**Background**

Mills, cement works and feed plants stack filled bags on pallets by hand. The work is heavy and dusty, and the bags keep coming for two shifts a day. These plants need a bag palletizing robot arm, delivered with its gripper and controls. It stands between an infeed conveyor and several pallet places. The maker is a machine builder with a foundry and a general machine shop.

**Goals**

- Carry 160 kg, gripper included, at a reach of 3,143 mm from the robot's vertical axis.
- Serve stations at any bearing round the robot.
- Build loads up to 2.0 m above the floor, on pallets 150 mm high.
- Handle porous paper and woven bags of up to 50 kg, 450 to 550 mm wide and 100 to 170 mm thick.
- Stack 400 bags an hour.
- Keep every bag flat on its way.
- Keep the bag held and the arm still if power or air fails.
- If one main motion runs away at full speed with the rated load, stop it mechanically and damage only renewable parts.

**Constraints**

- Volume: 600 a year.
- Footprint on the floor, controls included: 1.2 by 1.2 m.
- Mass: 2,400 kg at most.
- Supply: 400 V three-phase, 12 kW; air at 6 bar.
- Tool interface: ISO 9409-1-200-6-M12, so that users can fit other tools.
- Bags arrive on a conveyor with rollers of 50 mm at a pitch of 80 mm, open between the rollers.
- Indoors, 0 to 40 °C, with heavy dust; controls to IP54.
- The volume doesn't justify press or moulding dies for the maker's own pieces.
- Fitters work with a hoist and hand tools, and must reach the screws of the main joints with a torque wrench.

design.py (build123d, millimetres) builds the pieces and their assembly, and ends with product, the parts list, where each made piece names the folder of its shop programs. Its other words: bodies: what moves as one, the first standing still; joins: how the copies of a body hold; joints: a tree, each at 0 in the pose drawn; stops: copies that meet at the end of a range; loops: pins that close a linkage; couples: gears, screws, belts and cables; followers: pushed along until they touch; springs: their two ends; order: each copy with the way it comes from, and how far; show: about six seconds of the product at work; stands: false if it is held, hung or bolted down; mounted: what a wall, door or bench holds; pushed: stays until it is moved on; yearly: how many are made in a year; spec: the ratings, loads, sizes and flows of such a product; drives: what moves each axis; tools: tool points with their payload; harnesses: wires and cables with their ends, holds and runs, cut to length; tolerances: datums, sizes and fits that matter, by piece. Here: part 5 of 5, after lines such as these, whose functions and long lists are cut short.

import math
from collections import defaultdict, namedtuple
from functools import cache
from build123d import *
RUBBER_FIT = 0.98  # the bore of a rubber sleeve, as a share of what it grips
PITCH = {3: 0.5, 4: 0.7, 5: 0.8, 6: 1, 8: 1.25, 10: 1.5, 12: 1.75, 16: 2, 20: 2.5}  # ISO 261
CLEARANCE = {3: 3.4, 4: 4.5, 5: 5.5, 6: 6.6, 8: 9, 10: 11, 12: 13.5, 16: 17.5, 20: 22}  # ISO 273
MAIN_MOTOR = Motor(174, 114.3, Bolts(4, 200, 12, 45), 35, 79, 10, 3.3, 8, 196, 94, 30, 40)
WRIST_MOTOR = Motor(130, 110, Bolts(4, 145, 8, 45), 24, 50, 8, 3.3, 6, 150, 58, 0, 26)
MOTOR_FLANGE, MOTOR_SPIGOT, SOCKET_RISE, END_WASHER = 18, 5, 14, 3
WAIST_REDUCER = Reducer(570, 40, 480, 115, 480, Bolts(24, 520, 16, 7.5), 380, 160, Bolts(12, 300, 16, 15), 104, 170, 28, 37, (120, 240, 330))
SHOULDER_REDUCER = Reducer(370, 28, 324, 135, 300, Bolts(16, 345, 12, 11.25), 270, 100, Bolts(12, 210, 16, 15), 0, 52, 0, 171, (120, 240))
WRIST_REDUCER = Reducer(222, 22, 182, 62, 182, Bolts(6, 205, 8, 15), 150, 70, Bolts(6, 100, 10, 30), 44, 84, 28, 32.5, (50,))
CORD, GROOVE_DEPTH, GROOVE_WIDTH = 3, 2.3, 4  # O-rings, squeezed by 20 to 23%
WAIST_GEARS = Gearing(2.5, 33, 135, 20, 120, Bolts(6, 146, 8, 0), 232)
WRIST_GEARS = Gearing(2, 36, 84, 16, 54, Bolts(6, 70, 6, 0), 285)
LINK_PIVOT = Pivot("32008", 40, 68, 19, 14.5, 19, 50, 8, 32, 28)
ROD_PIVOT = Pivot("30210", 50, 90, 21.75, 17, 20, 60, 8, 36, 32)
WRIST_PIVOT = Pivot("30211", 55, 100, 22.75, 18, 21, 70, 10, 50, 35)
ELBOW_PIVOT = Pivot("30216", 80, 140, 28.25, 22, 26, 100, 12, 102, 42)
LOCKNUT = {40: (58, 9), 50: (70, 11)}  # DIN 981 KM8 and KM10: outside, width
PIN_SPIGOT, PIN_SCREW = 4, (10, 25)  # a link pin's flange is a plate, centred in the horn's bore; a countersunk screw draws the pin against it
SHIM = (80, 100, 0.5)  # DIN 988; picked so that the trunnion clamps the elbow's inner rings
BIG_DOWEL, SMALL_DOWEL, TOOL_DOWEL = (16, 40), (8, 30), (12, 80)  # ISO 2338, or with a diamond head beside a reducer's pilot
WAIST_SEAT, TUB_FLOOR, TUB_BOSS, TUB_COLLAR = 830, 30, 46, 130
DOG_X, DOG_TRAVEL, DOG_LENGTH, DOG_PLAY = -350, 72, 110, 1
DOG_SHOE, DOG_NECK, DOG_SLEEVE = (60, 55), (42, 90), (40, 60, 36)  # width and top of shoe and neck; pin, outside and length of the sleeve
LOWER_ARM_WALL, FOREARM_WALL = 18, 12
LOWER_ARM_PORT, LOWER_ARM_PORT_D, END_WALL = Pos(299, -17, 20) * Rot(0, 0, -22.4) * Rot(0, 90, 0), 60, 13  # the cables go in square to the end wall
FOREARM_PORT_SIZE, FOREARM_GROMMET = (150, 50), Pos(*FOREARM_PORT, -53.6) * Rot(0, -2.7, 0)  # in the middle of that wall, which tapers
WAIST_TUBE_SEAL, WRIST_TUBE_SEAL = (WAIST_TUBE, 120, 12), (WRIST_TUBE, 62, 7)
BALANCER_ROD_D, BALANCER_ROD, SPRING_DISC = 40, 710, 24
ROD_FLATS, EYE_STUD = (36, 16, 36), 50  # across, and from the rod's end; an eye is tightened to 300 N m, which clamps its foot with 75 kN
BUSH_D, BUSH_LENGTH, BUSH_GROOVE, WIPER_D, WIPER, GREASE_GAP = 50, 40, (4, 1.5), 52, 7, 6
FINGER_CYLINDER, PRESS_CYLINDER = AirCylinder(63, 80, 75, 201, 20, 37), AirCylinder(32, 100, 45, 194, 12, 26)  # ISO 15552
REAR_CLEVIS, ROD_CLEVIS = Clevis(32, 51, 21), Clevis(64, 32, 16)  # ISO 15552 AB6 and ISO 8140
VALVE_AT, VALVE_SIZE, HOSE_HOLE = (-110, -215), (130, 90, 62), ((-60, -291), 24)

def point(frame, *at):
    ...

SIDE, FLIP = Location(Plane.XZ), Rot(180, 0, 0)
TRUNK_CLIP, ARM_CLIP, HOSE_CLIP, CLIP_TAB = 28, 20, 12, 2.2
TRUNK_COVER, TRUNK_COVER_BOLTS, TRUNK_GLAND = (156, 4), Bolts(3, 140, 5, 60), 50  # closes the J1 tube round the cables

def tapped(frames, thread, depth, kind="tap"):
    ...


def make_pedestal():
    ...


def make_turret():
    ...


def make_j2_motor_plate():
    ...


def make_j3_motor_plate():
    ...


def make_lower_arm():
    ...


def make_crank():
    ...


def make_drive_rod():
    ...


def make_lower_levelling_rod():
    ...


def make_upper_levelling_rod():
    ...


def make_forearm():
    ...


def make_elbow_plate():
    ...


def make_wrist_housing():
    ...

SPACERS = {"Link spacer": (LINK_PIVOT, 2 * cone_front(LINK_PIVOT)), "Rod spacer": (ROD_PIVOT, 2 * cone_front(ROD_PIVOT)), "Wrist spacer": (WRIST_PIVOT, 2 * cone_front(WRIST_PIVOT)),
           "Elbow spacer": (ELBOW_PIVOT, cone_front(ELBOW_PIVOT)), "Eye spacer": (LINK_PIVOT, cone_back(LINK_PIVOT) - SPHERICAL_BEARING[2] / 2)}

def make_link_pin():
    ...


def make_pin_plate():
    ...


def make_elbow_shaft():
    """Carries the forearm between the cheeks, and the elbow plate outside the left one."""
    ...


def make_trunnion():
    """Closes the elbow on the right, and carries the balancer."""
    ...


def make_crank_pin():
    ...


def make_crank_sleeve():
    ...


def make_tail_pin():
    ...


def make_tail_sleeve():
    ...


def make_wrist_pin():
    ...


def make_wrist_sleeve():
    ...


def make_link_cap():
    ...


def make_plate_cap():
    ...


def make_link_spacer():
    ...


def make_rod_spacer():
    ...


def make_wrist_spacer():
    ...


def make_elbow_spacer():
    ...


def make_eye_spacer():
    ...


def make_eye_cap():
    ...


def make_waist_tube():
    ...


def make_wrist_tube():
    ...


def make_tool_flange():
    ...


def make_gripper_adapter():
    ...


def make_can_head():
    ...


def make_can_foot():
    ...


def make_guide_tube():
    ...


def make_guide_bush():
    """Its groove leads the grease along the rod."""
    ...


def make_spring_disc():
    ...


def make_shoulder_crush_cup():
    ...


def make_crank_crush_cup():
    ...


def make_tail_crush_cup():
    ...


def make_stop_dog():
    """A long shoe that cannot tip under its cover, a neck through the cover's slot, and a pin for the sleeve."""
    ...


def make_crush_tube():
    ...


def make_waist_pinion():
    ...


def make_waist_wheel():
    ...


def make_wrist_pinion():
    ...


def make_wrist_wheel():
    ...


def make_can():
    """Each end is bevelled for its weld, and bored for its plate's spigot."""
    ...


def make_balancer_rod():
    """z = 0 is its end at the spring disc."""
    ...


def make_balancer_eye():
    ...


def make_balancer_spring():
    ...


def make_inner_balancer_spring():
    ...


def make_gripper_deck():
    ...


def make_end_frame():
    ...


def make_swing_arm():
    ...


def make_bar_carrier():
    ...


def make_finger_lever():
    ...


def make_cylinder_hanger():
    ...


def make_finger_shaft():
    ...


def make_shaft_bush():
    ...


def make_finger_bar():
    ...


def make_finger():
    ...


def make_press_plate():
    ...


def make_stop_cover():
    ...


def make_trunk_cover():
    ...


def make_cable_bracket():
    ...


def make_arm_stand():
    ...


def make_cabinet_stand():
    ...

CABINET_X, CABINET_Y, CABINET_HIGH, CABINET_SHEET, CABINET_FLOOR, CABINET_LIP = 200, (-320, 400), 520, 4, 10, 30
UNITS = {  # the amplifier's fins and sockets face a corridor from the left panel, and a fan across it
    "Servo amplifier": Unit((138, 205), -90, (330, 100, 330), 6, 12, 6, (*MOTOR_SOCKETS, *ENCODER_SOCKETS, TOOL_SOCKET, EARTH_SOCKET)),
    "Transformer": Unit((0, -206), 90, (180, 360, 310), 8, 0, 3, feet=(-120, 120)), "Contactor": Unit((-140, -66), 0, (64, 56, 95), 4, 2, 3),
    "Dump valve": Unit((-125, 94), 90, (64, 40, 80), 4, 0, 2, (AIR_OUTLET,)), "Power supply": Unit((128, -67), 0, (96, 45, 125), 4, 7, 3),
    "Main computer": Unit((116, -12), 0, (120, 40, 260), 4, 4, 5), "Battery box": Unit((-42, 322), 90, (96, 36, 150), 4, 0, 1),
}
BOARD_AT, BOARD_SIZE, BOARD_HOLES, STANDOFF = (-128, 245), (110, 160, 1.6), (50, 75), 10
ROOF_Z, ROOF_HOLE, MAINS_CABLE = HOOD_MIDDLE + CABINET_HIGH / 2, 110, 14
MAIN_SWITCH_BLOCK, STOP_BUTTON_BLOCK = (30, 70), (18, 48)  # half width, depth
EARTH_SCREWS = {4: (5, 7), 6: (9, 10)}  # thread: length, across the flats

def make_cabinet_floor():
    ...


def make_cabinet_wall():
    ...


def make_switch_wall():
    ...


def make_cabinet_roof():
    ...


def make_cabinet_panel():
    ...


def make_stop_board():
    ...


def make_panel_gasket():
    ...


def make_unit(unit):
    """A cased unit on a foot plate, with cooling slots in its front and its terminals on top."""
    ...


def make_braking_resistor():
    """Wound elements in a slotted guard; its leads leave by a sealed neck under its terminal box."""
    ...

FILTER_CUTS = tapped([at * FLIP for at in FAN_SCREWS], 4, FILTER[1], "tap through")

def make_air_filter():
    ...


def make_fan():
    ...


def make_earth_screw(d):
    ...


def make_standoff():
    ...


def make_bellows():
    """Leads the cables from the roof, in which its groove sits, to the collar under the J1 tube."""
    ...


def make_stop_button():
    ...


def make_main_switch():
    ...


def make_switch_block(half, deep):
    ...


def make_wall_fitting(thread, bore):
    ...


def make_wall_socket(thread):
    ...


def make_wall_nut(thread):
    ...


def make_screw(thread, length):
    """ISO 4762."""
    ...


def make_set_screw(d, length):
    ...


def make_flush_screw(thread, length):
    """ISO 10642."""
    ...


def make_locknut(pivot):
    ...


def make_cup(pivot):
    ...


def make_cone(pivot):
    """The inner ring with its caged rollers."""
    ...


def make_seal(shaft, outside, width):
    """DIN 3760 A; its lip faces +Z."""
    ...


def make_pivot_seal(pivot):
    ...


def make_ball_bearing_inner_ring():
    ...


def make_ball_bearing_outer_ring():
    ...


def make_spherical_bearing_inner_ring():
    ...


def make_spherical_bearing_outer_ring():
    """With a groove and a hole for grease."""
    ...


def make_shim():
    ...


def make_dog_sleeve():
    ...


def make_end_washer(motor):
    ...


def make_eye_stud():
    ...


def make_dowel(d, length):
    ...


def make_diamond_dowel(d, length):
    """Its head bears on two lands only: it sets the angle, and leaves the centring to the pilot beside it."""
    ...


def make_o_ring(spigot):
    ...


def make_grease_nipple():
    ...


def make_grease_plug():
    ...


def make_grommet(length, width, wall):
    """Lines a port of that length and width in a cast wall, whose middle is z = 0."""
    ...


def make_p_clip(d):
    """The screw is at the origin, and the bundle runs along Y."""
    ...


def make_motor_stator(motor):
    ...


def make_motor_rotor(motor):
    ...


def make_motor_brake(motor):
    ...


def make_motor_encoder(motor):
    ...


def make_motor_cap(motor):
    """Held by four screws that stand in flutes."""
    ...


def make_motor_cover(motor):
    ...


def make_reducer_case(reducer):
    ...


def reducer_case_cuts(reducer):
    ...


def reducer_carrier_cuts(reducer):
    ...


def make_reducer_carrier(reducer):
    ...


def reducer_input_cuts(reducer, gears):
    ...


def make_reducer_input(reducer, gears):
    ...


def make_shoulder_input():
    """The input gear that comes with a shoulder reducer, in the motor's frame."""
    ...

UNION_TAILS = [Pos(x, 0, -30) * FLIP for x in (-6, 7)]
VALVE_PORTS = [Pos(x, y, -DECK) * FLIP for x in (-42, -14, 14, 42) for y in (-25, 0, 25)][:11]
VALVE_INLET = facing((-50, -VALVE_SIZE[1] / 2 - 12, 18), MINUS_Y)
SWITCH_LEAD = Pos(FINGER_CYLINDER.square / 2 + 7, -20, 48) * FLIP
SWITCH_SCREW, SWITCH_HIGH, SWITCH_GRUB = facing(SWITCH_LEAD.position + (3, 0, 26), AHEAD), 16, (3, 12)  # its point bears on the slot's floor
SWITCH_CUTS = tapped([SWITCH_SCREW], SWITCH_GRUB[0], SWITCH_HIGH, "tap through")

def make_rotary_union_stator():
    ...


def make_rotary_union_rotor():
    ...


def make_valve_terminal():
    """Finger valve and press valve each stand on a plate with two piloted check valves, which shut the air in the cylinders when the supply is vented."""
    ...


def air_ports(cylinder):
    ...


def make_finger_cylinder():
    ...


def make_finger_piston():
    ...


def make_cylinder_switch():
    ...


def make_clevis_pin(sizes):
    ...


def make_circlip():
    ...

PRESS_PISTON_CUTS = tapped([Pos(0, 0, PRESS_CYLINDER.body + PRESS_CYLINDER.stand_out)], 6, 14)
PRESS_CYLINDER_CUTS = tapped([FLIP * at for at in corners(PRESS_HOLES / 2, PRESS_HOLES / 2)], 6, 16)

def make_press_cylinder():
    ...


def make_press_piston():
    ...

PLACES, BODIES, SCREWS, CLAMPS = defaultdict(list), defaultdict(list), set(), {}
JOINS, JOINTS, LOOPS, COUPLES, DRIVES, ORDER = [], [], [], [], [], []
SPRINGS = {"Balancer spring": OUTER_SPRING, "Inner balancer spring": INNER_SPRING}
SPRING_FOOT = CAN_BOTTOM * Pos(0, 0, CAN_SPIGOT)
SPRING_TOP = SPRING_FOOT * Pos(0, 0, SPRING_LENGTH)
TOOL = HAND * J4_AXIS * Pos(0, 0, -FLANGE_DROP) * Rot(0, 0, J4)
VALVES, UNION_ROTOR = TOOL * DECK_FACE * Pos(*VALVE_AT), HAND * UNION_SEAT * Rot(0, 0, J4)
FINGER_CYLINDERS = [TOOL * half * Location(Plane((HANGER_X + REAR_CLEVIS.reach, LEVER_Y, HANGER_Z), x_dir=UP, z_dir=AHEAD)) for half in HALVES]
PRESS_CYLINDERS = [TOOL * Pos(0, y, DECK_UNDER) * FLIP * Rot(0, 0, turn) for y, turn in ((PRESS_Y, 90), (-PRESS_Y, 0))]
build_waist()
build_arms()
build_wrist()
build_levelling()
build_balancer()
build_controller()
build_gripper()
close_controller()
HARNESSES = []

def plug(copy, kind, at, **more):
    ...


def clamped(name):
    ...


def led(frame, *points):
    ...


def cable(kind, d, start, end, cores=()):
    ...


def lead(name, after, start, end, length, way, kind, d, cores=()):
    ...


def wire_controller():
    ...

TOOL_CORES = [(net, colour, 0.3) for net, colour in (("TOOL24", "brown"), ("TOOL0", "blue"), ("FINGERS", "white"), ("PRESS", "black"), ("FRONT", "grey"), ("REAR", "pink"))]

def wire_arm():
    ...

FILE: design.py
def wire_gripper():
    port = lambda k, kind="fitting": plug("Valve terminal-1", kind, VALVES * VALVE_PORTS[k])
    air, signals = (plug("Rotary union rotor-1", "lead", UNION_ROTOR * at) for at in UNION_TAILS)
    lead("Gripper air", "Circlip-4", air, plug("Valve terminal-1", "fitting", VALVES * VALVE_INLET), 820,
         led(TOOL, (-6, 0, -30), (-25, -100, -135), (-40, -240, -150), (*HOSE_HOLE[0], -52), (-100, -345, 10)), "PU hose 8x6", 8)
    lead("Gripper signals", "Circlip-4", signals, port(10, "M12 8"), 475, led(TOOL, (7, 0, -30), (-12, -90, -120), (-50, -190, -135)), "6x0.34 robot cable", 6, TOOL_CORES)
    hoses = [  # cylinder, its port, the valve's port, length, way
        ("Finger cylinder-1", 0, 5, 350, [(-120, -140, -110), (-100, 10, -205)]), ("Finger cylinder-1", 1, 8, 410, [(-90, -140, -112), (60, 10, -205)]),
        ("Finger cylinder-2", 0, 4, 450, [(-105, -155, -140), (30, -50, -160), (85, -25, -205)]), ("Finger cylinder-2", 1, 2, 340, [(-150, -130, -112), (-125, -45, -165), (-85, -25, -210)]),
        ("Press cylinder-2", 0, 9, 200, [(-66, -280, -108), (-35, -322, -90)]), ("Press cylinder-2", 1, 6, 285, [(-85, -275, -170), (-35, -320, -228)]),
    ]
    for copy, end, k, length, way in hoses:
        at = PLACES[copy[:-2]][int(copy[-1]) - 1] * air_ports(FINGER_CYLINDER if copy.startswith("Finger") else PRESS_CYLINDER)[end]
        lead(f"{copy.replace('-', ' ')} {('out', 'in')[end]}", "Circlip-4", port(k), plug(copy, "fitting", at), length, led(TOOL, *way), "PU hose 6x4", 6)
    deck, far = clamped("deck"), [plug("Press cylinder-1", "fitting", PRESS_CYLINDERS[0] * at) for at in air_ports(PRESS_CYLINDER)]
    HARNESSES.append({
        "name": "Press cylinder 1", "after": "Circlip-4", "ends": {"valve out": port(1), "valve in": port(0), "out": far[0], "in": far[1]},
        "holds": {"deck": deck, "pair": {"at": deck["at"] + deck["along"] * 30, "along": deck["along"]}},
        "runs": [["valve out", 380, *led(TOOL, (-162, -160, -108), (-105, 30, -92)), "pair", 30, "deck", 145, point(TOOL, -92, 210, -76), "out"],
                 ["valve in", 415, *led(TOOL, (-170, -175, -116), (-110, 30, -98)), "pair"], ["deck", 265, *led(TOOL, (-95, 210, -120), (-95, 235, -205)), "in"]],
        "cables": [cable("PU hose 6x4", 6, f"valve {end}", end) for end in ("out", "in")],
    })
    for n, (net, k, length, way) in enumerate((("FRONT", 7, 470, [(-78, -165, -130), (-60, 30, -125), (-92, 150, -140)]), ("REAR", 3, 330, [(-95, -225, -145), (20, -185, -150), (92, -168, -148)])), 1):
        lead(f"Finger switch {n}", "Circlip-4", {**port(k, "M8 3"), "keyed": "label"}, plug(f"Cylinder switch-{n}", "lead", FINGER_CYLINDERS[n - 1] * SWITCH_LEAD), length, led(TOOL, *way),
             "3x0.14 robot cable", 3, [("TOOL24", "brown", 0.02), ("TOOL0", "blue", 0.02), (net, "black", 0.01)])


wire_controller()
wire_arm()
wire_gripper()

# ---------------------------------------------------------------- the list of pieces
YELLOW, DARK, BLACK, RED = "#f0c814 paint", "#38373a paint", "#1a1a1c paint", "#c8202c plastic"
# The light castings are A356-T6: the foundry heat-treats them before they are machined
IRON, CAST_ALLOY, ALLOY, SHAFT_STEEL, GEAR_STEEL, PLATE_STEEL = "ductile iron", "aluminium A356", "aluminium 6061-T6", "alloy steel 42CrMo4", "case-hardening steel 16MnCr5", "structural steel S355"


def made(material, finish, *names):
    return {name: {"folder": name.lower().replace(" ", "_"), "material": material, "finish": finish} for name in names}


def bought(what, grams, finish="ground steel", material="steel", threads=()):
    return {"bought": what, "grams": grams, "finish": finish, "material": material, **({"threads": list(threads)} if threads else {})}


def thread(d, pitch, z0, z1, male=False):
    return {"male": male, "d": d, "pitch": pitch, "from": [0, 0, z0], "to": [0, 0, z1]}


def threads_of(cuts):
    return [{"male": False, "d": c.d, "pitch": PITCH[c.d], "from": c.at, "to": c.at + c.way * c.depth} for c in cuts if c.kind.startswith("tap")]


def motor_pieces(kind, motor, what, grams):
    tip = threads_of(tapped([FLIP * Pos(0, 0, motor.shaft_length)], motor.tip_thread, 20))
    looks = {"stator": (BLACK,), "rotor": ("ground steel", "steel", tip), "brake": ("blackened steel",), "encoder": ("black plastic", "aluminium"), "cap": (RED, "PBT-GF30"), "cover": ("#3a3438 plastic", "PBT-GF30")}
    return {f"{kind} motor {part}": bought(what, mass, *look) for (part, look), mass in zip(looks.items(), grams)}


def reducer_pieces(kind, reducer, gears, what, grams):
    cuts = {"case": reducer_case_cuts(reducer), "carrier": reducer_carrier_cuts(reducer), "input": reducer_input_cuts(reducer, gears) if gears else []}
    return {f"{kind} reducer {part}": bought(what, mass, "blackened steel" if gears or part != "case" else YELLOW, threads=threads_of(cuts[part])) for part, mass in zip(cuts, grams)}


def pivot_pieces(pivot, grams):
    what = f"tapered roller bearing {pivot.number} to ISO 355, class P5, {pivot.bore} x {pivot.outside} x {pivot.width}"
    return {f"Cup {pivot.number}": bought(what, round(grams / 3)), f"Cone {pivot.number}": bought(what, round(2 * grams / 3)), f"Seal {pivot.land}": seal_piece(pivot.land, pivot.outside, pivot.seal)}


def seal_piece(shaft, outside, width):
    return bought(f"rotary shaft seal {shaft} x {outside} x {width}, type A, nbr", round((outside ** 2 - shaft ** 2) * width / 580), "black rubber", "rubber")


def wall_pieces(name, what, d, grams, finish, back):
    material = "brass" if finish == "nickel" else "PA6"
    return {name: bought(what, grams[0], finish, material, [thread(d, 1.5, 0, -15, True)]), f"{name} back": bought(what, grams[1], back, material, [thread(d, 1.5, -CABINET_SHEET, -CABINET_SHEET - 5)])}


FINGER_AIR, PRESS_AIR = "air cylinder 63 x 80 to ISO 15552, with rear and rod clevis and position switch, 1870 N at 6 bar", "air cylinder 32 x 100 to ISO 15552, rear mounted, female rod thread M6, 483 N at 6 bar"
UNION = "rotary union with slip ring, one air passage 10 bar, 8 rings 2 A, with hose and cable tails on the rotor"
PIECES = {
    **made(IRON, DARK, "Pedestal"),
    **made(IRON, YELLOW, "Turret", "J2 motor plate", "J3 motor plate", "Lower arm", "Crank", "Drive rod", "Forearm", "Lower levelling rod", "Upper levelling rod", "Balancer eye"),
    **made(CAST_ALLOY, YELLOW, "Elbow plate", "Wrist housing"),
    **made(SHAFT_STEEL, "blackened steel", "Elbow shaft", "Trunnion", "Wrist pin", "Wrist sleeve", "Stop dog", "Crank pin", "Tail pin", "Link pin"),
    **made(SHAFT_STEEL, YELLOW, "Crank sleeve", "Tail sleeve"),
    **made(ALLOY, BLACK, "Link cap", "Plate cap", "Eye cap"),
    **made(GEAR_STEEL, "ground steel", "Waist pinion", "Waist wheel", "Wrist pinion", "Wrist wheel"),
    **made("steel C45", "blackened steel", "Waist tube", "Wrist tube", "Tool flange", "Spring disc", "Finger shaft", "Shaft bush", "Guide tube", *SPACERS),
    **made(PLATE_STEEL, YELLOW, "Can", "Can head", "Can foot"),
    **made(PLATE_STEEL, DARK, "Stop cover"),
    **made("mild steel S235", YELLOW, "Trunk cover", "Cable bracket"),
    **made("hardened shaft steel", "chrome", "Balancer rod"),
    **made("phosphor bronze", "bronze", "Guide bush"),
    **made("spring steel", "blackened steel", *SPRINGS),
    **made(ALLOY, "aluminium", "Gripper adapter", "Gripper deck", "End frame", "Swing arm", "Finger bar"),
    **made(PLATE_STEEL, "zinc steel", "Finger lever", "Cylinder hanger", "Bar carrier"),
    **made("aluminium 5052-H32", "aluminium", "Press plate"),
    **made("stainless steel 304", "stainless steel", "Finger"),
    **made("mild steel S235", "zinc steel", "Arm stand", "Cabinet stand", "Cabinet floor", "Crush tube"),
    **made("mild steel S235", DARK, "Cabinet wall", "Switch wall", "Cabinet roof", "Cabinet panel"),
    **made("FR4", "green plastic", "Stop board"),
    **made("steel C45", YELLOW, "Pin plate"),
    **made("mild steel S235", "blackened steel", "Shoulder crush cup", "Crank crush cup", "Tail crush cup"),
    **motor_pieces("Main", MAIN_MOTOR, "AC servo motor 5.5 kW 200 V, 30 N m, 100 N m peak, up to 4000 rpm, with 24 V brake of 35 N m and absolute encoder", (17500, 7000, 3200, 450, 350, 200)),
    **motor_pieces("Wrist", WRIST_MOTOR, "AC servo motor 2.5 kW 200 V, 8 N m, 24 N m peak, up to 4000 rpm, with 24 V brake of 8 N m and absolute encoder", (5800, 2300, 1300, 300, 150)),

    **reducer_pieces("Waist", WAIST_REDUCER, WAIST_GEARS, "hollow cycloidal reducer, size 500C, ratio 37, 4900 N m", (68000, 76000, 7000)),
    **reducer_pieces("Shoulder", SHOULDER_REDUCER, None, "cycloidal reducer, size 450E, ratio 171, 4400 N m", (24000, 41000, 1200)),
    **reducer_pieces("Wrist", WRIST_REDUCER, WRIST_GEARS, "hollow cycloidal reducer, size 50C, ratio 32.5, 490 N m", (5600, 7500, 1500)),
    **pivot_pieces(LINK_PIVOT, 270), **pivot_pieces(ROD_PIVOT, 540), **pivot_pieces(WRIST_PIVOT, 700), **pivot_pieces(ELBOW_PIVOT, 1600),
    "Waist tube seal": seal_piece(*WAIST_TUBE_SEAL), "Wrist tube seal": seal_piece(*WRIST_TUBE_SEAL),
    **{f"Locknut M{d}": bought(f"self-locking slotted bearing nut M{d} x 1.5, sized as KM{d // 5}", grams, threads=[thread(d, 1.5, 0, LOCKNUT[d][1])]) for d, grams in ((40, 85), (50, 150))},
    **{name: {"bought": f"ORING {name.split()[1]}x{CORD}"} for name in PLACES if name.startswith("O-ring")},
    **{f"Screw M{d}x{length}": {"bought": f"ISO4762 M{d}x{length}", "finish": "blackened steel"} for d, length in sorted(SCREWS)},
    **{f"End washer M{m.tip_thread}": bought(f"shaft end washer {CLEARANCE[m.tip_thread]} x {m.shaft + 12} x {END_WASHER}", m.shaft) for m in (MAIN_MOTOR, WRIST_MOTOR)},
    **{f"P-clip {d}": bought(f"padded cable clamp for a bundle of {d}, M6", d, "black rubber") for d in (TRUNK_CLIP, ARM_CLIP, HOSE_CLIP)},
    **{f"Dowel {d}x{length}": {"bought": f"ISO2338 {d}x{length}"} for d, length in (SMALL_DOWEL, TOOL_DOWEL)},
    **{name: bought("dowel pin {} x {}, hardened and ground, with a diamond head and a press-fit shank p6".format(*size), grams)
       for name, size, grams in (("Dowel 16x40", BIG_DOWEL, 47), ("Diamond dowel 8x30", SMALL_DOWEL, 9))},
    "Jacking plug": {"bought": "ISO4026 M12x12"}, "Eye set screw": {"bought": "ISO4026 M8x16"}, "Switch set screw": {"bought": "ISO4026 M{}x{}".format(*SWITCH_GRUB)}, "Flush screw": {"bought": "ISO10642 M6x16"},
    "Pin screw": {"bought": "ISO10642 M{}x{}".format(*PIN_SCREW), "finish": YELLOW},  # its head is touched up once it is tight
    "Eye stud": bought(f"stud DIN 976 M20 x {EYE_STUD}, class 10.9, rolled thread, with threadlocker", 105, "blackened steel", threads=[thread(20, PITCH[20], -EYE_STUD / 2, EYE_STUD / 2, True)]),
    **{f"Spherical bearing {ring} ring": bought("spherical roller bearing 22208 E, 40 x 80 x 23", grams) for ring, grams in (("outer", 180), ("inner", 350))},
    "Round grommet": {**bought(f"open rubber grommet for a hole of {LOWER_ARM_PORT_D} in a wall of {END_WALL}, nbr", 20, "black rubber", "rubber"), "flexible": True},
    "Oblong grommet": {**bought("rubber grommet strip for a wall of {}, nbr, cut for a port of {} x {}".format(FOREARM_WALL, *FOREARM_PORT_SIZE), 35, "black rubber", "rubber"), "flexible": True},
    "Rod wiper": bought(f"rod wiper {BALANCER_ROD_D} x {WIPER_D} x {WIPER}, metal cased, nbr", 14, "black rubber", "rubber"),
    "Dog sleeve": bought("polyurethane buffer sleeve {:g} x {} x {}, 90 Shore A".format(RUBBER_FIT * DOG_SLEEVE[0], *DOG_SLEEVE[1:]), 68, "black rubber", "rubber"),
    **{f"Ball bearing {ring} ring": bought("sealed deep groove ball bearing 6908-2RS, 40 x 62 x 12", grams) for ring, grams in (("outer", 78), ("inner", 36))},
    "Shim 80": bought("shim ring DIN 988 {} x {} x {}".format(*SHIM), 10),
    "Rear clevis pin": bought("grooved clevis pin 16 x 56", 100), "Rod clevis pin": bought("grooved clevis pin 16 x 37", 70),
    "Circlip": {**bought("shaft circlip DIN 471 16 x 1", 1, "blackened steel", "spring steel"), "flexible": True},
    "Grease nipple": bought("straight grease nipple DIN 71412 A, M6 x 1", 3, "zinc steel", threads=[thread(6, 1, 0, -5.5, True)]),
    "Grease plug": bought("hexagon screw plug M6 with bonded sealing washer", 4, "zinc steel", threads=[thread(6, 1, 0, -6, True)]),
    "Finger cylinder": bought(FINGER_AIR, 1950, "aluminium", "aluminium"), "Finger piston": bought(FINGER_AIR, 1050, "chrome"), "Cylinder switch": bought(FINGER_AIR, 8, "black plastic", "PA6", threads_of(SWITCH_CUTS)),
    "Press cylinder": bought(PRESS_AIR, 560, "aluminium", "aluminium", threads_of(PRESS_CYLINDER_CUTS)),
    "Press piston": bought(PRESS_AIR, 200, "chrome", threads=threads_of(PRESS_PISTON_CUTS)),
    "Valve terminal": bought("pneumatic valve terminal, two 5/2 solenoid valves 24 V 2 W, twin outlets, piloted check valves in both lines of each, 3 bar regulator ahead of the press valve, two sensor inputs", 1000, "#2c2626 plastic", "aluminium"),
    "Rotary union stator": bought(UNION, 420, BLACK, "aluminium"), "Rotary union rotor": bought(UNION, 300),
    "Servo amplifier": bought("four-axis servo amplifier 200 V, 3 x 80 A and 40 A peak", 14000, "aluminium", "aluminium"),
    "Transformer": bought("three-phase autotransformer 400 V to 200 V, 12 kVA on a 6 kVA core, 200 W loss, class H, with a fuse for each output", 52000, "grey paint"),
    "Contactor": bought("contactor, three poles, 40 A, with mirror contact, coil 24 V DC 5 W", 550, "grey plastic", "PA6"),
    "Braking resistor": bought("braking resistor 5 ohm, 1.2 kW steadily and 30 kW for a second, in a slotted guard, with thermostat and leads", 4500, DARK),
    "Dump valve": bought("3/2 solenoid dump valve 24 V 2 W, G1/4, vents when off, with silencer", 320, "aluminium", "aluminium"),
    "Power supply": bought("enclosed power supply 200 V AC to 24 V DC, 10 A", 700, "aluminium", "aluminium"),
    "Main computer": bought("robot motion computer, 24 V 30 W, with a powered Ethernet port for the pendant, a fieldbus port, and 8 inputs and 8 outputs of 24 V, isolated", 1700, "#f0c814 plastic", "ABS V0"),
    "Battery box": bought("encoder battery box with four 1.5 V D cells", 700, "black plastic", "ABS"),
    **wall_pieces("Main switch", "lockable main switch and circuit breaker, three poles, 400 V 20 A", 22, (60, 220), RED, "grey plastic"),
    **wall_pieces("Stop button", "emergency stop switch with mushroom head, two channels, for a 22 mm hole", 22, (35, 40), RED, "grey plastic"),
    **wall_pieces("Mains gland", "nylon cable gland M32 with locknut, for a cable of 14", 32, (28, 5), "black plastic", "black plastic"),
    **wall_pieces("Trunk gland", f"split cable gland M50 with locknut and a sealing insert for a bundle of {TRUNK_CLIP}, IP54", TRUNK_GLAND, (70, 12), "black plastic", "black plastic"),
    **wall_pieces("Air bulkhead", "push-in bulkhead fitting for 8 mm hose, M14", 14, (22, 6), "nickel", "nickel"),
    **wall_pieces("Gate socket", "panel socket M12, four pins, with leads and M16 nut", 16, (22, 5), "nickel", "nickel"),
    **wall_pieces("Pendant socket", "hybrid panel socket M23, Ethernet and twelve pins, with leads and M25 nut", 25, (70, 10), "nickel", "nickel"),
    **wall_pieces("Operator socket", "panel socket M23, 16 pins, with leads and M25 nut", 25, (65, 10), "nickel", "nickel"),
    **wall_pieces("Fieldbus socket", "panel socket M12, D-coded, with Ethernet lead and M16 nut", 16, (24, 5), "nickel", "nickel"),
    **wall_pieces("Line socket", "panel socket M23, 19 pins, with leads and M25 nut", 25, (68, 10), "nickel", "nickel"),
    "Standoff": bought("hexagon standoff M3 x 10, male and female", 2, "brass", "brass", [thread(3, 0.5, 0, -6, True), thread(3, 0.5, STANDOFF, STANDOFF - 7)]),
    "Fan": bought("axial fan 120 x 120 x 38, 24 V 17 W, 300 m3/h, 180 Pa", 330, "black plastic", "PBT-GF30"),
    "Air filter": bought("louvred filter and finger guard for a 120 opening, 150 x 150, with G3 mat, IP54", 110, "#38373a plastic", "ABS V0", threads_of(FILTER_CUTS)),
    "Panel gasket": {**bought("self-adhesive EPDM foam strip 10 x 3, 1.8 m", 8, "black rubber", "foam"), "flexible": True},
    **{f"Earth screw M{d}": bought(f"earth stud M{d} with hexagon head and captive serrated lock washer", d * d // 6, "brass", "brass", [thread(d, PITCH[d], 0, -length, True)]) for d, (length, _) in EARTH_SCREWS.items()},
    "Bellows": {**bought(f"rubber cable bellows, with a groove for a {ROOF_HOLE} mm hole and a cuff for a collar of {TUB_COLLAR}", 320, "black rubber", "rubber"), "flexible": True},
}

OPEN, SHUT = ({"front fingers piston": stroke, "rear fingers piston": stroke} for stroke in (FINGER_CYLINDER.stroke, 0))
SHOW = [
    {"move": {"press": 55}, "seconds": 0.4},
    {"move": {"J2": -14, "J3": 32}, "seconds": 0.8},
    {"move": {"J1": 95, "J2": 14, "J3": 38, "J4": -90}, "seconds": 2.5},  # the bag comes to lie radially, so J1 keeps to 60 degrees a second
    {"move": {"J2": 38, "J3": 14}, "seconds": 0.8},
    {"move": {**OPEN, "press": 100}, "seconds": 0.4},
    {"move": {"J2": 8, "J3": 36, "press": 0}, "seconds": 0.7},
    {"move": {"J1": 0, "J2": -8, "J3": 24, "J4": 0}, "seconds": 1.2},
    {"move": {"J2": 0, "J3": 0}, "seconds": 0.6},
    {"move": SHUT, "seconds": 0.4},
]


def copies(name, shape):
    return [at * shape for at in PLACES[name]]


if __name__ == "__main__":
    assembly = Compound(children=[
        *copies("Pedestal", make_pedestal()),  # Pedestal
        *copies("Turret", make_turret()),  # Turret
        *copies("J2 motor plate", make_j2_motor_plate()),  # J2 motor plate
        *copies("J3 motor plate", make_j3_motor_plate()),  # J3 motor plate
        *copies("Lower arm", make_lower_arm()),  # Lower arm
        *copies("Crank", make_crank()),  # Crank
        *copies("Drive rod", make_drive_rod()),  # Drive rod
        *copies("Forearm", make_forearm()),  # Forearm
        *copies("Lower levelling rod", make_lower_levelling_rod()),  # Lower levelling rod
        *copies("Upper levelling rod", make_upper_levelling_rod()),  # Upper levelling rod
        *copies("Balancer eye", make_balancer_eye()),  # Balancer eye
        *copies("Elbow plate", make_elbow_plate()),  # Elbow plate
        *copies("Wrist housing", make_wrist_housing()),  # Wrist housing
        *copies("Elbow shaft", make_elbow_shaft()),  # Elbow shaft
        *copies("Trunnion", make_trunnion()),  # Trunnion
        *copies("Wrist pin", make_wrist_pin()),  # Wrist pin
        *copies("Wrist sleeve", make_wrist_sleeve()),  # Wrist sleeve
        *copies("Link pin", make_link_pin()),  # Link pin
        *copies("Pin plate", make_pin_plate()),  # Pin plate
        *copies("Crank pin", make_crank_pin()),  # Crank pin
        *copies("Crank sleeve", make_crank_sleeve()),  # Crank sleeve
        *copies("Tail pin", make_tail_pin()),  # Tail pin
        *copies("Tail sleeve", make_tail_sleeve()),  # Tail sleeve
        *copies("Link cap", make_link_cap()),  # Link cap
        *copies("Plate cap", make_plate_cap()),  # Plate cap
        *copies("Eye cap", make_eye_cap()),  # Eye cap
        *copies("Link spacer", make_link_spacer()),  # Link spacer
        *copies("Rod spacer", make_rod_spacer()),  # Rod spacer
        *copies("Wrist spacer", make_wrist_spacer()),  # Wrist spacer
        *copies("Elbow spacer", make_elbow_spacer()),  # Elbow spacer
        *copies("Eye spacer", make_eye_spacer()),  # Eye spacer
        *copies("Stop dog", make_stop_dog()),  # Stop dog
        *copies("Crush tube", make_crush_tube()),  # Crush tube
        *copies("Stop cover", make_stop_cover()),  # Stop cover
        *copies("Shoulder crush cup", make_shoulder_crush_cup()),  # Shoulder crush cup
        *copies("Crank crush cup", make_crank_crush_cup()),  # Crank crush cup
        *copies("Tail crush cup", make_tail_crush_cup()),  # Tail crush cup
        *copies("Trunk cover", make_trunk_cover()),  # Trunk cover
        *copies("Cable bracket", make_cable_bracket()),  # Cable bracket
        *copies("Waist pinion", make_waist_pinion()),  # Waist pinion
        *copies("Waist wheel", make_waist_wheel()),  # Waist wheel
        *copies("Wrist pinion", make_wrist_pinion()),  # Wrist pinion
        *copies("Wrist wheel", make_wrist_wheel()),  # Wrist wheel
        *copies("Waist tube", make_waist_tube()),  # Waist tube
        *copies("Wrist tube", make_wrist_tube()),  # Wrist tube
        *copies("Tool flange", make_tool_flange()),  # Tool flange
        *copies("Spring disc", make_spring_disc()),  # Spring disc
        *copies("Finger shaft", make_finger_shaft()),  # Finger shaft
        *copies("Shaft bush", make_shaft_bush()),  # Shaft bush
        *copies("Can", make_can()),  # Can
        *copies("Can head", make_can_head()),  # Can head
        *copies("Can foot", make_can_foot()),  # Can foot
        *copies("Balancer rod", make_balancer_rod()),  # Balancer rod
        *copies("Guide tube", make_guide_tube()),  # Guide tube
        *copies("Guide bush", make_guide_bush()),  # Guide bush
        *copies("Balancer spring", make_balancer_spring()),  # Balancer spring
        *copies("Inner balancer spring", make_inner_balancer_spring()),  # Inner balancer spring
        *copies("Gripper adapter", make_gripper_adapter()),  # Gripper adapter
        *copies("Gripper deck", make_gripper_deck()),  # Gripper deck
        *copies("End frame", make_end_frame()),  # End frame
        *copies("Swing arm", make_swing_arm()),  # Swing arm
        *copies("Bar carrier", make_bar_carrier()),  # Bar carrier
        *copies("Finger bar", make_finger_bar()),  # Finger bar
        *copies("Finger lever", make_finger_lever()),  # Finger lever
        *copies("Cylinder hanger", make_cylinder_hanger()),  # Cylinder hanger
        *copies("Press plate", make_press_plate()),  # Press plate
        *copies("Finger", make_finger()),  # Finger
        *copies("Arm stand", make_arm_stand()),  # Arm stand
        *copies("Cabinet stand", make_cabinet_stand()),  # Cabinet stand
        *copies("Cabinet floor", make_cabinet_floor()),  # Cabinet floor
        *copies("Cabinet wall", make_cabinet_wall()),  # Cabinet wall
        *copies("Switch wall", make_switch_wall()),  # Switch wall
        *copies("Cabinet roof", make_cabinet_roof()),  # Cabinet roof
        *copies("Cabinet panel", make_cabinet_panel()),  # Cabinet panel
        *copies("Stop board", make_stop_board()),  # Stop board
        *copies("Main motor stator", make_motor_stator(MAIN_MOTOR)),  # Main motor stator
        *copies("Main motor rotor", make_motor_rotor(MAIN_MOTOR)),  # Main motor rotor
        *copies("Main motor brake", make_motor_brake(MAIN_MOTOR)),  # Main motor brake
        *copies("Main motor encoder", make_motor_encoder(MAIN_MOTOR)),  # Main motor encoder
        *copies("Main motor cap", make_motor_cap(MAIN_MOTOR)),  # Main motor cap
        *copies("Main motor cover", make_motor_cover(MAIN_MOTOR)),  # Main motor cover
        *copies("Wrist motor stator", make_motor_stator(WRIST_MOTOR)),  # Wrist motor stator
        *copies("Wrist motor rotor", make_motor_rotor(WRIST_MOTOR)),  # Wrist motor rotor
        *copies("Wrist motor brake", make_motor_brake(WRIST_MOTOR)),  # Wrist motor brake
        *copies("Wrist motor encoder", make_motor_encoder(WRIST_MOTOR)),  # Wrist motor encoder
        *copies("Wrist motor cap", make_motor_cap(WRIST_MOTOR)),  # Wrist motor cap
        *copies("Waist reducer case", make_reducer_case(WAIST_REDUCER)),  # Waist reducer case
        *copies("Waist reducer carrier", make_reducer_carrier(WAIST_REDUCER)),  # Waist reducer carrier
        *copies("Waist reducer input", make_reducer_input(WAIST_REDUCER, WAIST_GEARS)),  # Waist reducer input
        *copies("Shoulder reducer case", make_reducer_case(SHOULDER_REDUCER)),  # Shoulder reducer case
        *copies("Shoulder reducer carrier", make_reducer_carrier(SHOULDER_REDUCER)),  # Shoulder reducer carrier
        *copies("Shoulder reducer input", make_shoulder_input()),  # Shoulder reducer input
        *copies("Wrist reducer case", make_reducer_case(WRIST_REDUCER)),  # Wrist reducer case
        *copies("Wrist reducer carrier", make_reducer_carrier(WRIST_REDUCER)),  # Wrist reducer carrier
        *copies("Wrist reducer input", make_reducer_input(WRIST_REDUCER, WRIST_GEARS)),  # Wrist reducer input
        *copies("Cup 32008", make_cup(LINK_PIVOT)),  # Cup 32008
        *copies("Cone 32008", make_cone(LINK_PIVOT)),  # Cone 32008
        *copies("Seal 50", make_pivot_seal(LINK_PIVOT)),  # Seal 50
        *copies("Cup 30210", make_cup(ROD_PIVOT)),  # Cup 30210
        *copies("Cone 30210", make_cone(ROD_PIVOT)),  # Cone 30210
        *copies("Seal 60", make_pivot_seal(ROD_PIVOT)),  # Seal 60
        *copies("Cup 30211", make_cup(WRIST_PIVOT)),  # Cup 30211
        *copies("Cone 30211", make_cone(WRIST_PIVOT)),  # Cone 30211
        *copies("Seal 70", make_pivot_seal(WRIST_PIVOT)),  # Seal 70
        *copies("Cup 30216", make_cup(ELBOW_PIVOT)),  # Cup 30216
        *copies("Cone 30216", make_cone(ELBOW_PIVOT)),  # Cone 30216
        *copies("Seal 100", make_pivot_seal(ELBOW_PIVOT)),  # Seal 100
        *copies("Waist tube seal", make_seal(*WAIST_TUBE_SEAL)),  # Waist tube seal
        *copies("Wrist tube seal", make_seal(*WRIST_TUBE_SEAL)),  # Wrist tube seal
        *copies("Locknut M40", make_locknut(LINK_PIVOT)),  # Locknut M40
        *copies("Locknut M50", make_locknut(ROD_PIVOT)),  # Locknut M50
        *copies("O-ring 483", make_o_ring(WAIST_REDUCER.spigot)),  # O-ring 483
        *copies("O-ring 123", make_o_ring(SHOULDER_REDUCER.rings[0])),  # O-ring 123
        *copies("O-ring 117", make_o_ring(MAIN_MOTOR.spigot)),  # O-ring 117
        *copies("O-ring 303", make_o_ring(SHOULDER_REDUCER.spigot)),  # O-ring 303
        *copies("O-ring 243", make_o_ring(SHOULDER_REDUCER.rings[1])),  # O-ring 243
        *copies("O-ring 333", make_o_ring(WAIST_REDUCER.rings[2])),  # O-ring 333
        *copies("O-ring 185", make_o_ring(WRIST_REDUCER.spigot)),  # O-ring 185
        *copies("O-ring 53", make_o_ring(WRIST_REDUCER.rings[0])),  # O-ring 53
        *copies("O-ring 113", make_o_ring(WRIST_MOTOR.spigot)),  # O-ring 113
        *copies("Screw M3x6", make_screw(3, 6)),  # Screw M3x6
        *copies("Screw M4x10", make_screw(4, 10)),  # Screw M4x10
        *copies("Screw M4x50", make_screw(4, 50)),  # Screw M4x50
        *copies("Screw M5x12", make_screw(5, 12)),  # Screw M5x12
        *copies("Screw M5x16", make_screw(5, 16)),  # Screw M5x16
        *copies("Screw M6x8", make_screw(6, 8)),  # Screw M6x8
        *copies("Screw M6x12", make_screw(6, 12)),  # Screw M6x12
        *copies("Screw M6x16", make_screw(6, 16)),  # Screw M6x16
        *copies("Screw M6x20", make_screw(6, 20)),  # Screw M6x20
        *copies("Screw M6x25", make_screw(6, 25)),  # Screw M6x25
        *copies("Screw M6x30", make_screw(6, 30)),  # Screw M6x30
        *copies("Screw M8x12", make_screw(8, 12)),  # Screw M8x12
        *copies("Screw M8x20", make_screw(8, 20)),  # Screw M8x20
        *copies("Screw M8x25", make_screw(8, 25)),  # Screw M8x25
        *copies("Screw M8x30", make_screw(8, 30)),  # Screw M8x30
        *copies("Screw M8x35", make_screw(8, 35)),  # Screw M8x35
        *copies("Screw M8x40", make_screw(8, 40)),  # Screw M8x40
        *copies("Screw M10x25", make_screw(10, 25)),  # Screw M10x25
        *copies("Screw M10x30", make_screw(10, 30)),  # Screw M10x30
        *copies("Screw M12x35", make_screw(12, 35)),  # Screw M12x35
        *copies("Screw M12x40", make_screw(12, 40)),  # Screw M12x40
        *copies("Screw M12x80", make_screw(12, 80)),  # Screw M12x80
        *copies("Screw M16x80", make_screw(16, 80)),  # Screw M16x80
        *copies("Screw M16x130", make_screw(16, 130)),  # Screw M16x130
        *copies("Screw M16x150", make_screw(16, 150)),  # Screw M16x150
        *copies("Screw M20x70", make_screw(20, 70)),  # Screw M20x70
        *copies("End washer M8", make_end_washer(MAIN_MOTOR)),  # End washer M8
        *copies("End washer M6", make_end_washer(WRIST_MOTOR)),  # End washer M6
        *copies("P-clip 28", make_p_clip(TRUNK_CLIP)),  # P-clip 28
        *copies("P-clip 20", make_p_clip(ARM_CLIP)),  # P-clip 20
        *copies("P-clip 12", make_p_clip(HOSE_CLIP)),  # P-clip 12
        *copies("Round grommet", make_grommet(LOWER_ARM_PORT_D, LOWER_ARM_PORT_D, END_WALL)),  # Round grommet
        *copies("Oblong grommet", make_grommet(*FOREARM_PORT_SIZE, FOREARM_WALL)),  # Oblong grommet
        *copies("Jacking plug", make_set_screw(12, 12)),  # Jacking plug
        *copies("Eye set screw", make_set_screw(8, 16)),  # Eye set screw
        *copies("Switch set screw", make_set_screw(*SWITCH_GRUB)),  # Switch set screw
        *copies("Flush screw", make_flush_screw(6, 16)),  # Flush screw
        *copies("Pin screw", make_flush_screw(*PIN_SCREW)),  # Pin screw
        *copies("Eye stud", make_eye_stud()),  # Eye stud
        *copies("Dowel 16x40", make_diamond_dowel(*BIG_DOWEL)),  # Dowel 16x40
        *copies("Diamond dowel 8x30", make_diamond_dowel(*SMALL_DOWEL)),  # Diamond dowel 8x30
        *copies("Dowel 8x30", make_dowel(*SMALL_DOWEL)),  # Dowel 8x30
        *copies("Dowel 12x80", make_dowel(*TOOL_DOWEL)),  # Dowel 12x80
        *copies("Spherical bearing outer ring", make_spherical_bearing_outer_ring()),  # Spherical bearing outer ring
        *copies("Spherical bearing inner ring", make_spherical_bearing_inner_ring()),  # Spherical bearing inner ring
        *copies("Rod wiper", make_seal(BALANCER_ROD_D, WIPER_D, WIPER)),  # Rod wiper
        *copies("Dog sleeve", make_dog_sleeve()),  # Dog sleeve
        *copies("Ball bearing outer ring", make_ball_bearing_outer_ring()),  # Ball bearing outer ring
        *copies("Ball bearing inner ring", make_ball_bearing_inner_ring()),  # Ball bearing inner ring
        *copies("Shim 80", make_shim()),  # Shim 80
        *copies("Rear clevis pin", make_clevis_pin(REAR_CLEVIS)),  # Rear clevis pin
        *copies("Rod clevis pin", make_clevis_pin(ROD_CLEVIS)),  # Rod clevis pin
        *copies("Circlip", make_circlip()),  # Circlip
        *copies("Grease nipple", make_grease_nipple()),  # Grease nipple
        *copies("Grease plug", make_grease_plug()),  # Grease plug
        *copies("Finger cylinder", make_finger_cylinder()),  # Finger cylinder
        *copies("Finger piston", make_finger_piston()),  # Finger piston
        *copies("Cylinder switch", make_cylinder_switch()),  # Cylinder switch
        *copies("Press cylinder", make_press_cylinder()),  # Press cylinder
        *copies("Press piston", make_press_piston()),  # Press piston
        *copies("Valve terminal", make_valve_terminal()),  # Valve terminal
        *copies("Rotary union stator", make_rotary_union_stator()),  # Rotary union stator
        *copies("Rotary union rotor", make_rotary_union_rotor()),  # Rotary union rotor
        *copies("Servo amplifier", make_unit(UNITS["Servo amplifier"])),  # Servo amplifier
        *copies("Transformer", make_unit(UNITS["Transformer"])),  # Transformer
        *copies("Contactor", make_unit(UNITS["Contactor"])),  # Contactor
        *copies("Braking resistor", make_braking_resistor()),  # Braking resistor
        *copies("Dump valve", make_unit(UNITS["Dump valve"])),  # Dump valve
        *copies("Power supply", make_unit(UNITS["Power supply"])),  # Power supply
        *copies("Main computer", make_unit(UNITS["Main computer"])),  # Main computer
        *copies("Battery box", make_unit(UNITS["Battery box"])),  # Battery box
        *copies("Main switch", make_main_switch()),  # Main switch
        *copies("Main switch back", make_switch_block(*MAIN_SWITCH_BLOCK)),  # Main switch back
        *copies("Stop button", make_stop_button()),  # Stop button
        *copies("Stop button back", make_switch_block(*STOP_BUTTON_BLOCK)),  # Stop button back
        *copies("Mains gland", make_wall_fitting(32, MAINS_CABLE)),  # Mains gland
        *copies("Mains gland back", make_wall_nut(32)),  # Mains gland back
        *copies("Trunk gland", make_wall_fitting(TRUNK_GLAND, TRUNK_CLIP)),  # Trunk gland
        *copies("Trunk gland back", make_wall_nut(TRUNK_GLAND)),  # Trunk gland back
        *copies("Air bulkhead", make_wall_fitting(14, 6)),  # Air bulkhead
        *copies("Air bulkhead back", make_wall_nut(14)),  # Air bulkhead back
        *copies("Gate socket", make_wall_socket(16)),  # Gate socket
        *copies("Gate socket back", make_wall_nut(16)),  # Gate socket back
        *copies("Pendant socket", make_wall_socket(25)),  # Pendant socket
        *copies("Pendant socket back", make_wall_nut(25)),  # Pendant socket back
        *copies("Operator socket", make_wall_socket(25)),  # Operator socket
        *copies("Operator socket back", make_wall_nut(25)),  # Operator socket back
        *copies("Fieldbus socket", make_wall_socket(16)),  # Fieldbus socket
        *copies("Fieldbus socket back", make_wall_nut(16)),  # Fieldbus socket back
        *copies("Line socket", make_wall_socket(25)),  # Line socket
        *copies("Line socket back", make_wall_nut(25)),  # Line socket back
        *copies("Standoff", make_standoff()),  # Standoff
        *copies("Fan", make_fan()),  # Fan
        *copies("Earth screw M4", make_earth_screw(4)),  # Earth screw M4
        *copies("Earth screw M6", make_earth_screw(6)),  # Earth screw M6
        *copies("Air filter", make_air_filter()),  # Air filter
        *copies("Panel gasket", make_panel_gasket()),  # Panel gasket
        *copies("Bellows", make_bellows()),  # Bellows
    ])

product = {
    "name": "Four-axis bag palletizing robot",
    "yearly": 600,
    "pieces": PIECES,
    "bodies": dict(BODIES),
    "joins": JOINS,
    "joints": JOINTS,
    "loops": LOOPS,
    "couples": COUPLES,
    "followers": [{"joint": "stop dog", "between": ["Dog sleeve-1", "Turret-1"], "pushed": True}],
    "stops": [{"joint": "stop dog", "at": end, "between": [f"Crush tube-{k}", "Pedestal-1"]} for k, end in enumerate((-DOG_TRAVEL, DOG_TRAVEL), 1)],
    "drives": DRIVES,
    "springs": [{"copy": f"{name}-1", "from": ["can", point(SPRING_FOOT, 0, 0, s.seat)], "to": ["balancer rod", point(SPRING_TOP, 0, 0, -s.seat)]} for name, s in SPRINGS.items()],
    "tools": [{"on": "Tool flange-1", "at": TOOL.position, "payload_kg": 160}],
    "harnesses": HARNESSES,
    "tolerances": {"together": [["Gripper deck", "End frame"]]},  # their dowel holes are reamed on the bench
    "order": ORDER,
    "show": SHOW,
    "stands": False,
    "mounted": ["Pedestal-1"],
    "spec": {"grams": 2005000, "volts": 400, "watts": 12000, "mates": [["Tool flange-1", "PCD 200"]]},  # 1940 kg with pedestal and controller, and 65 kg of gripper
}
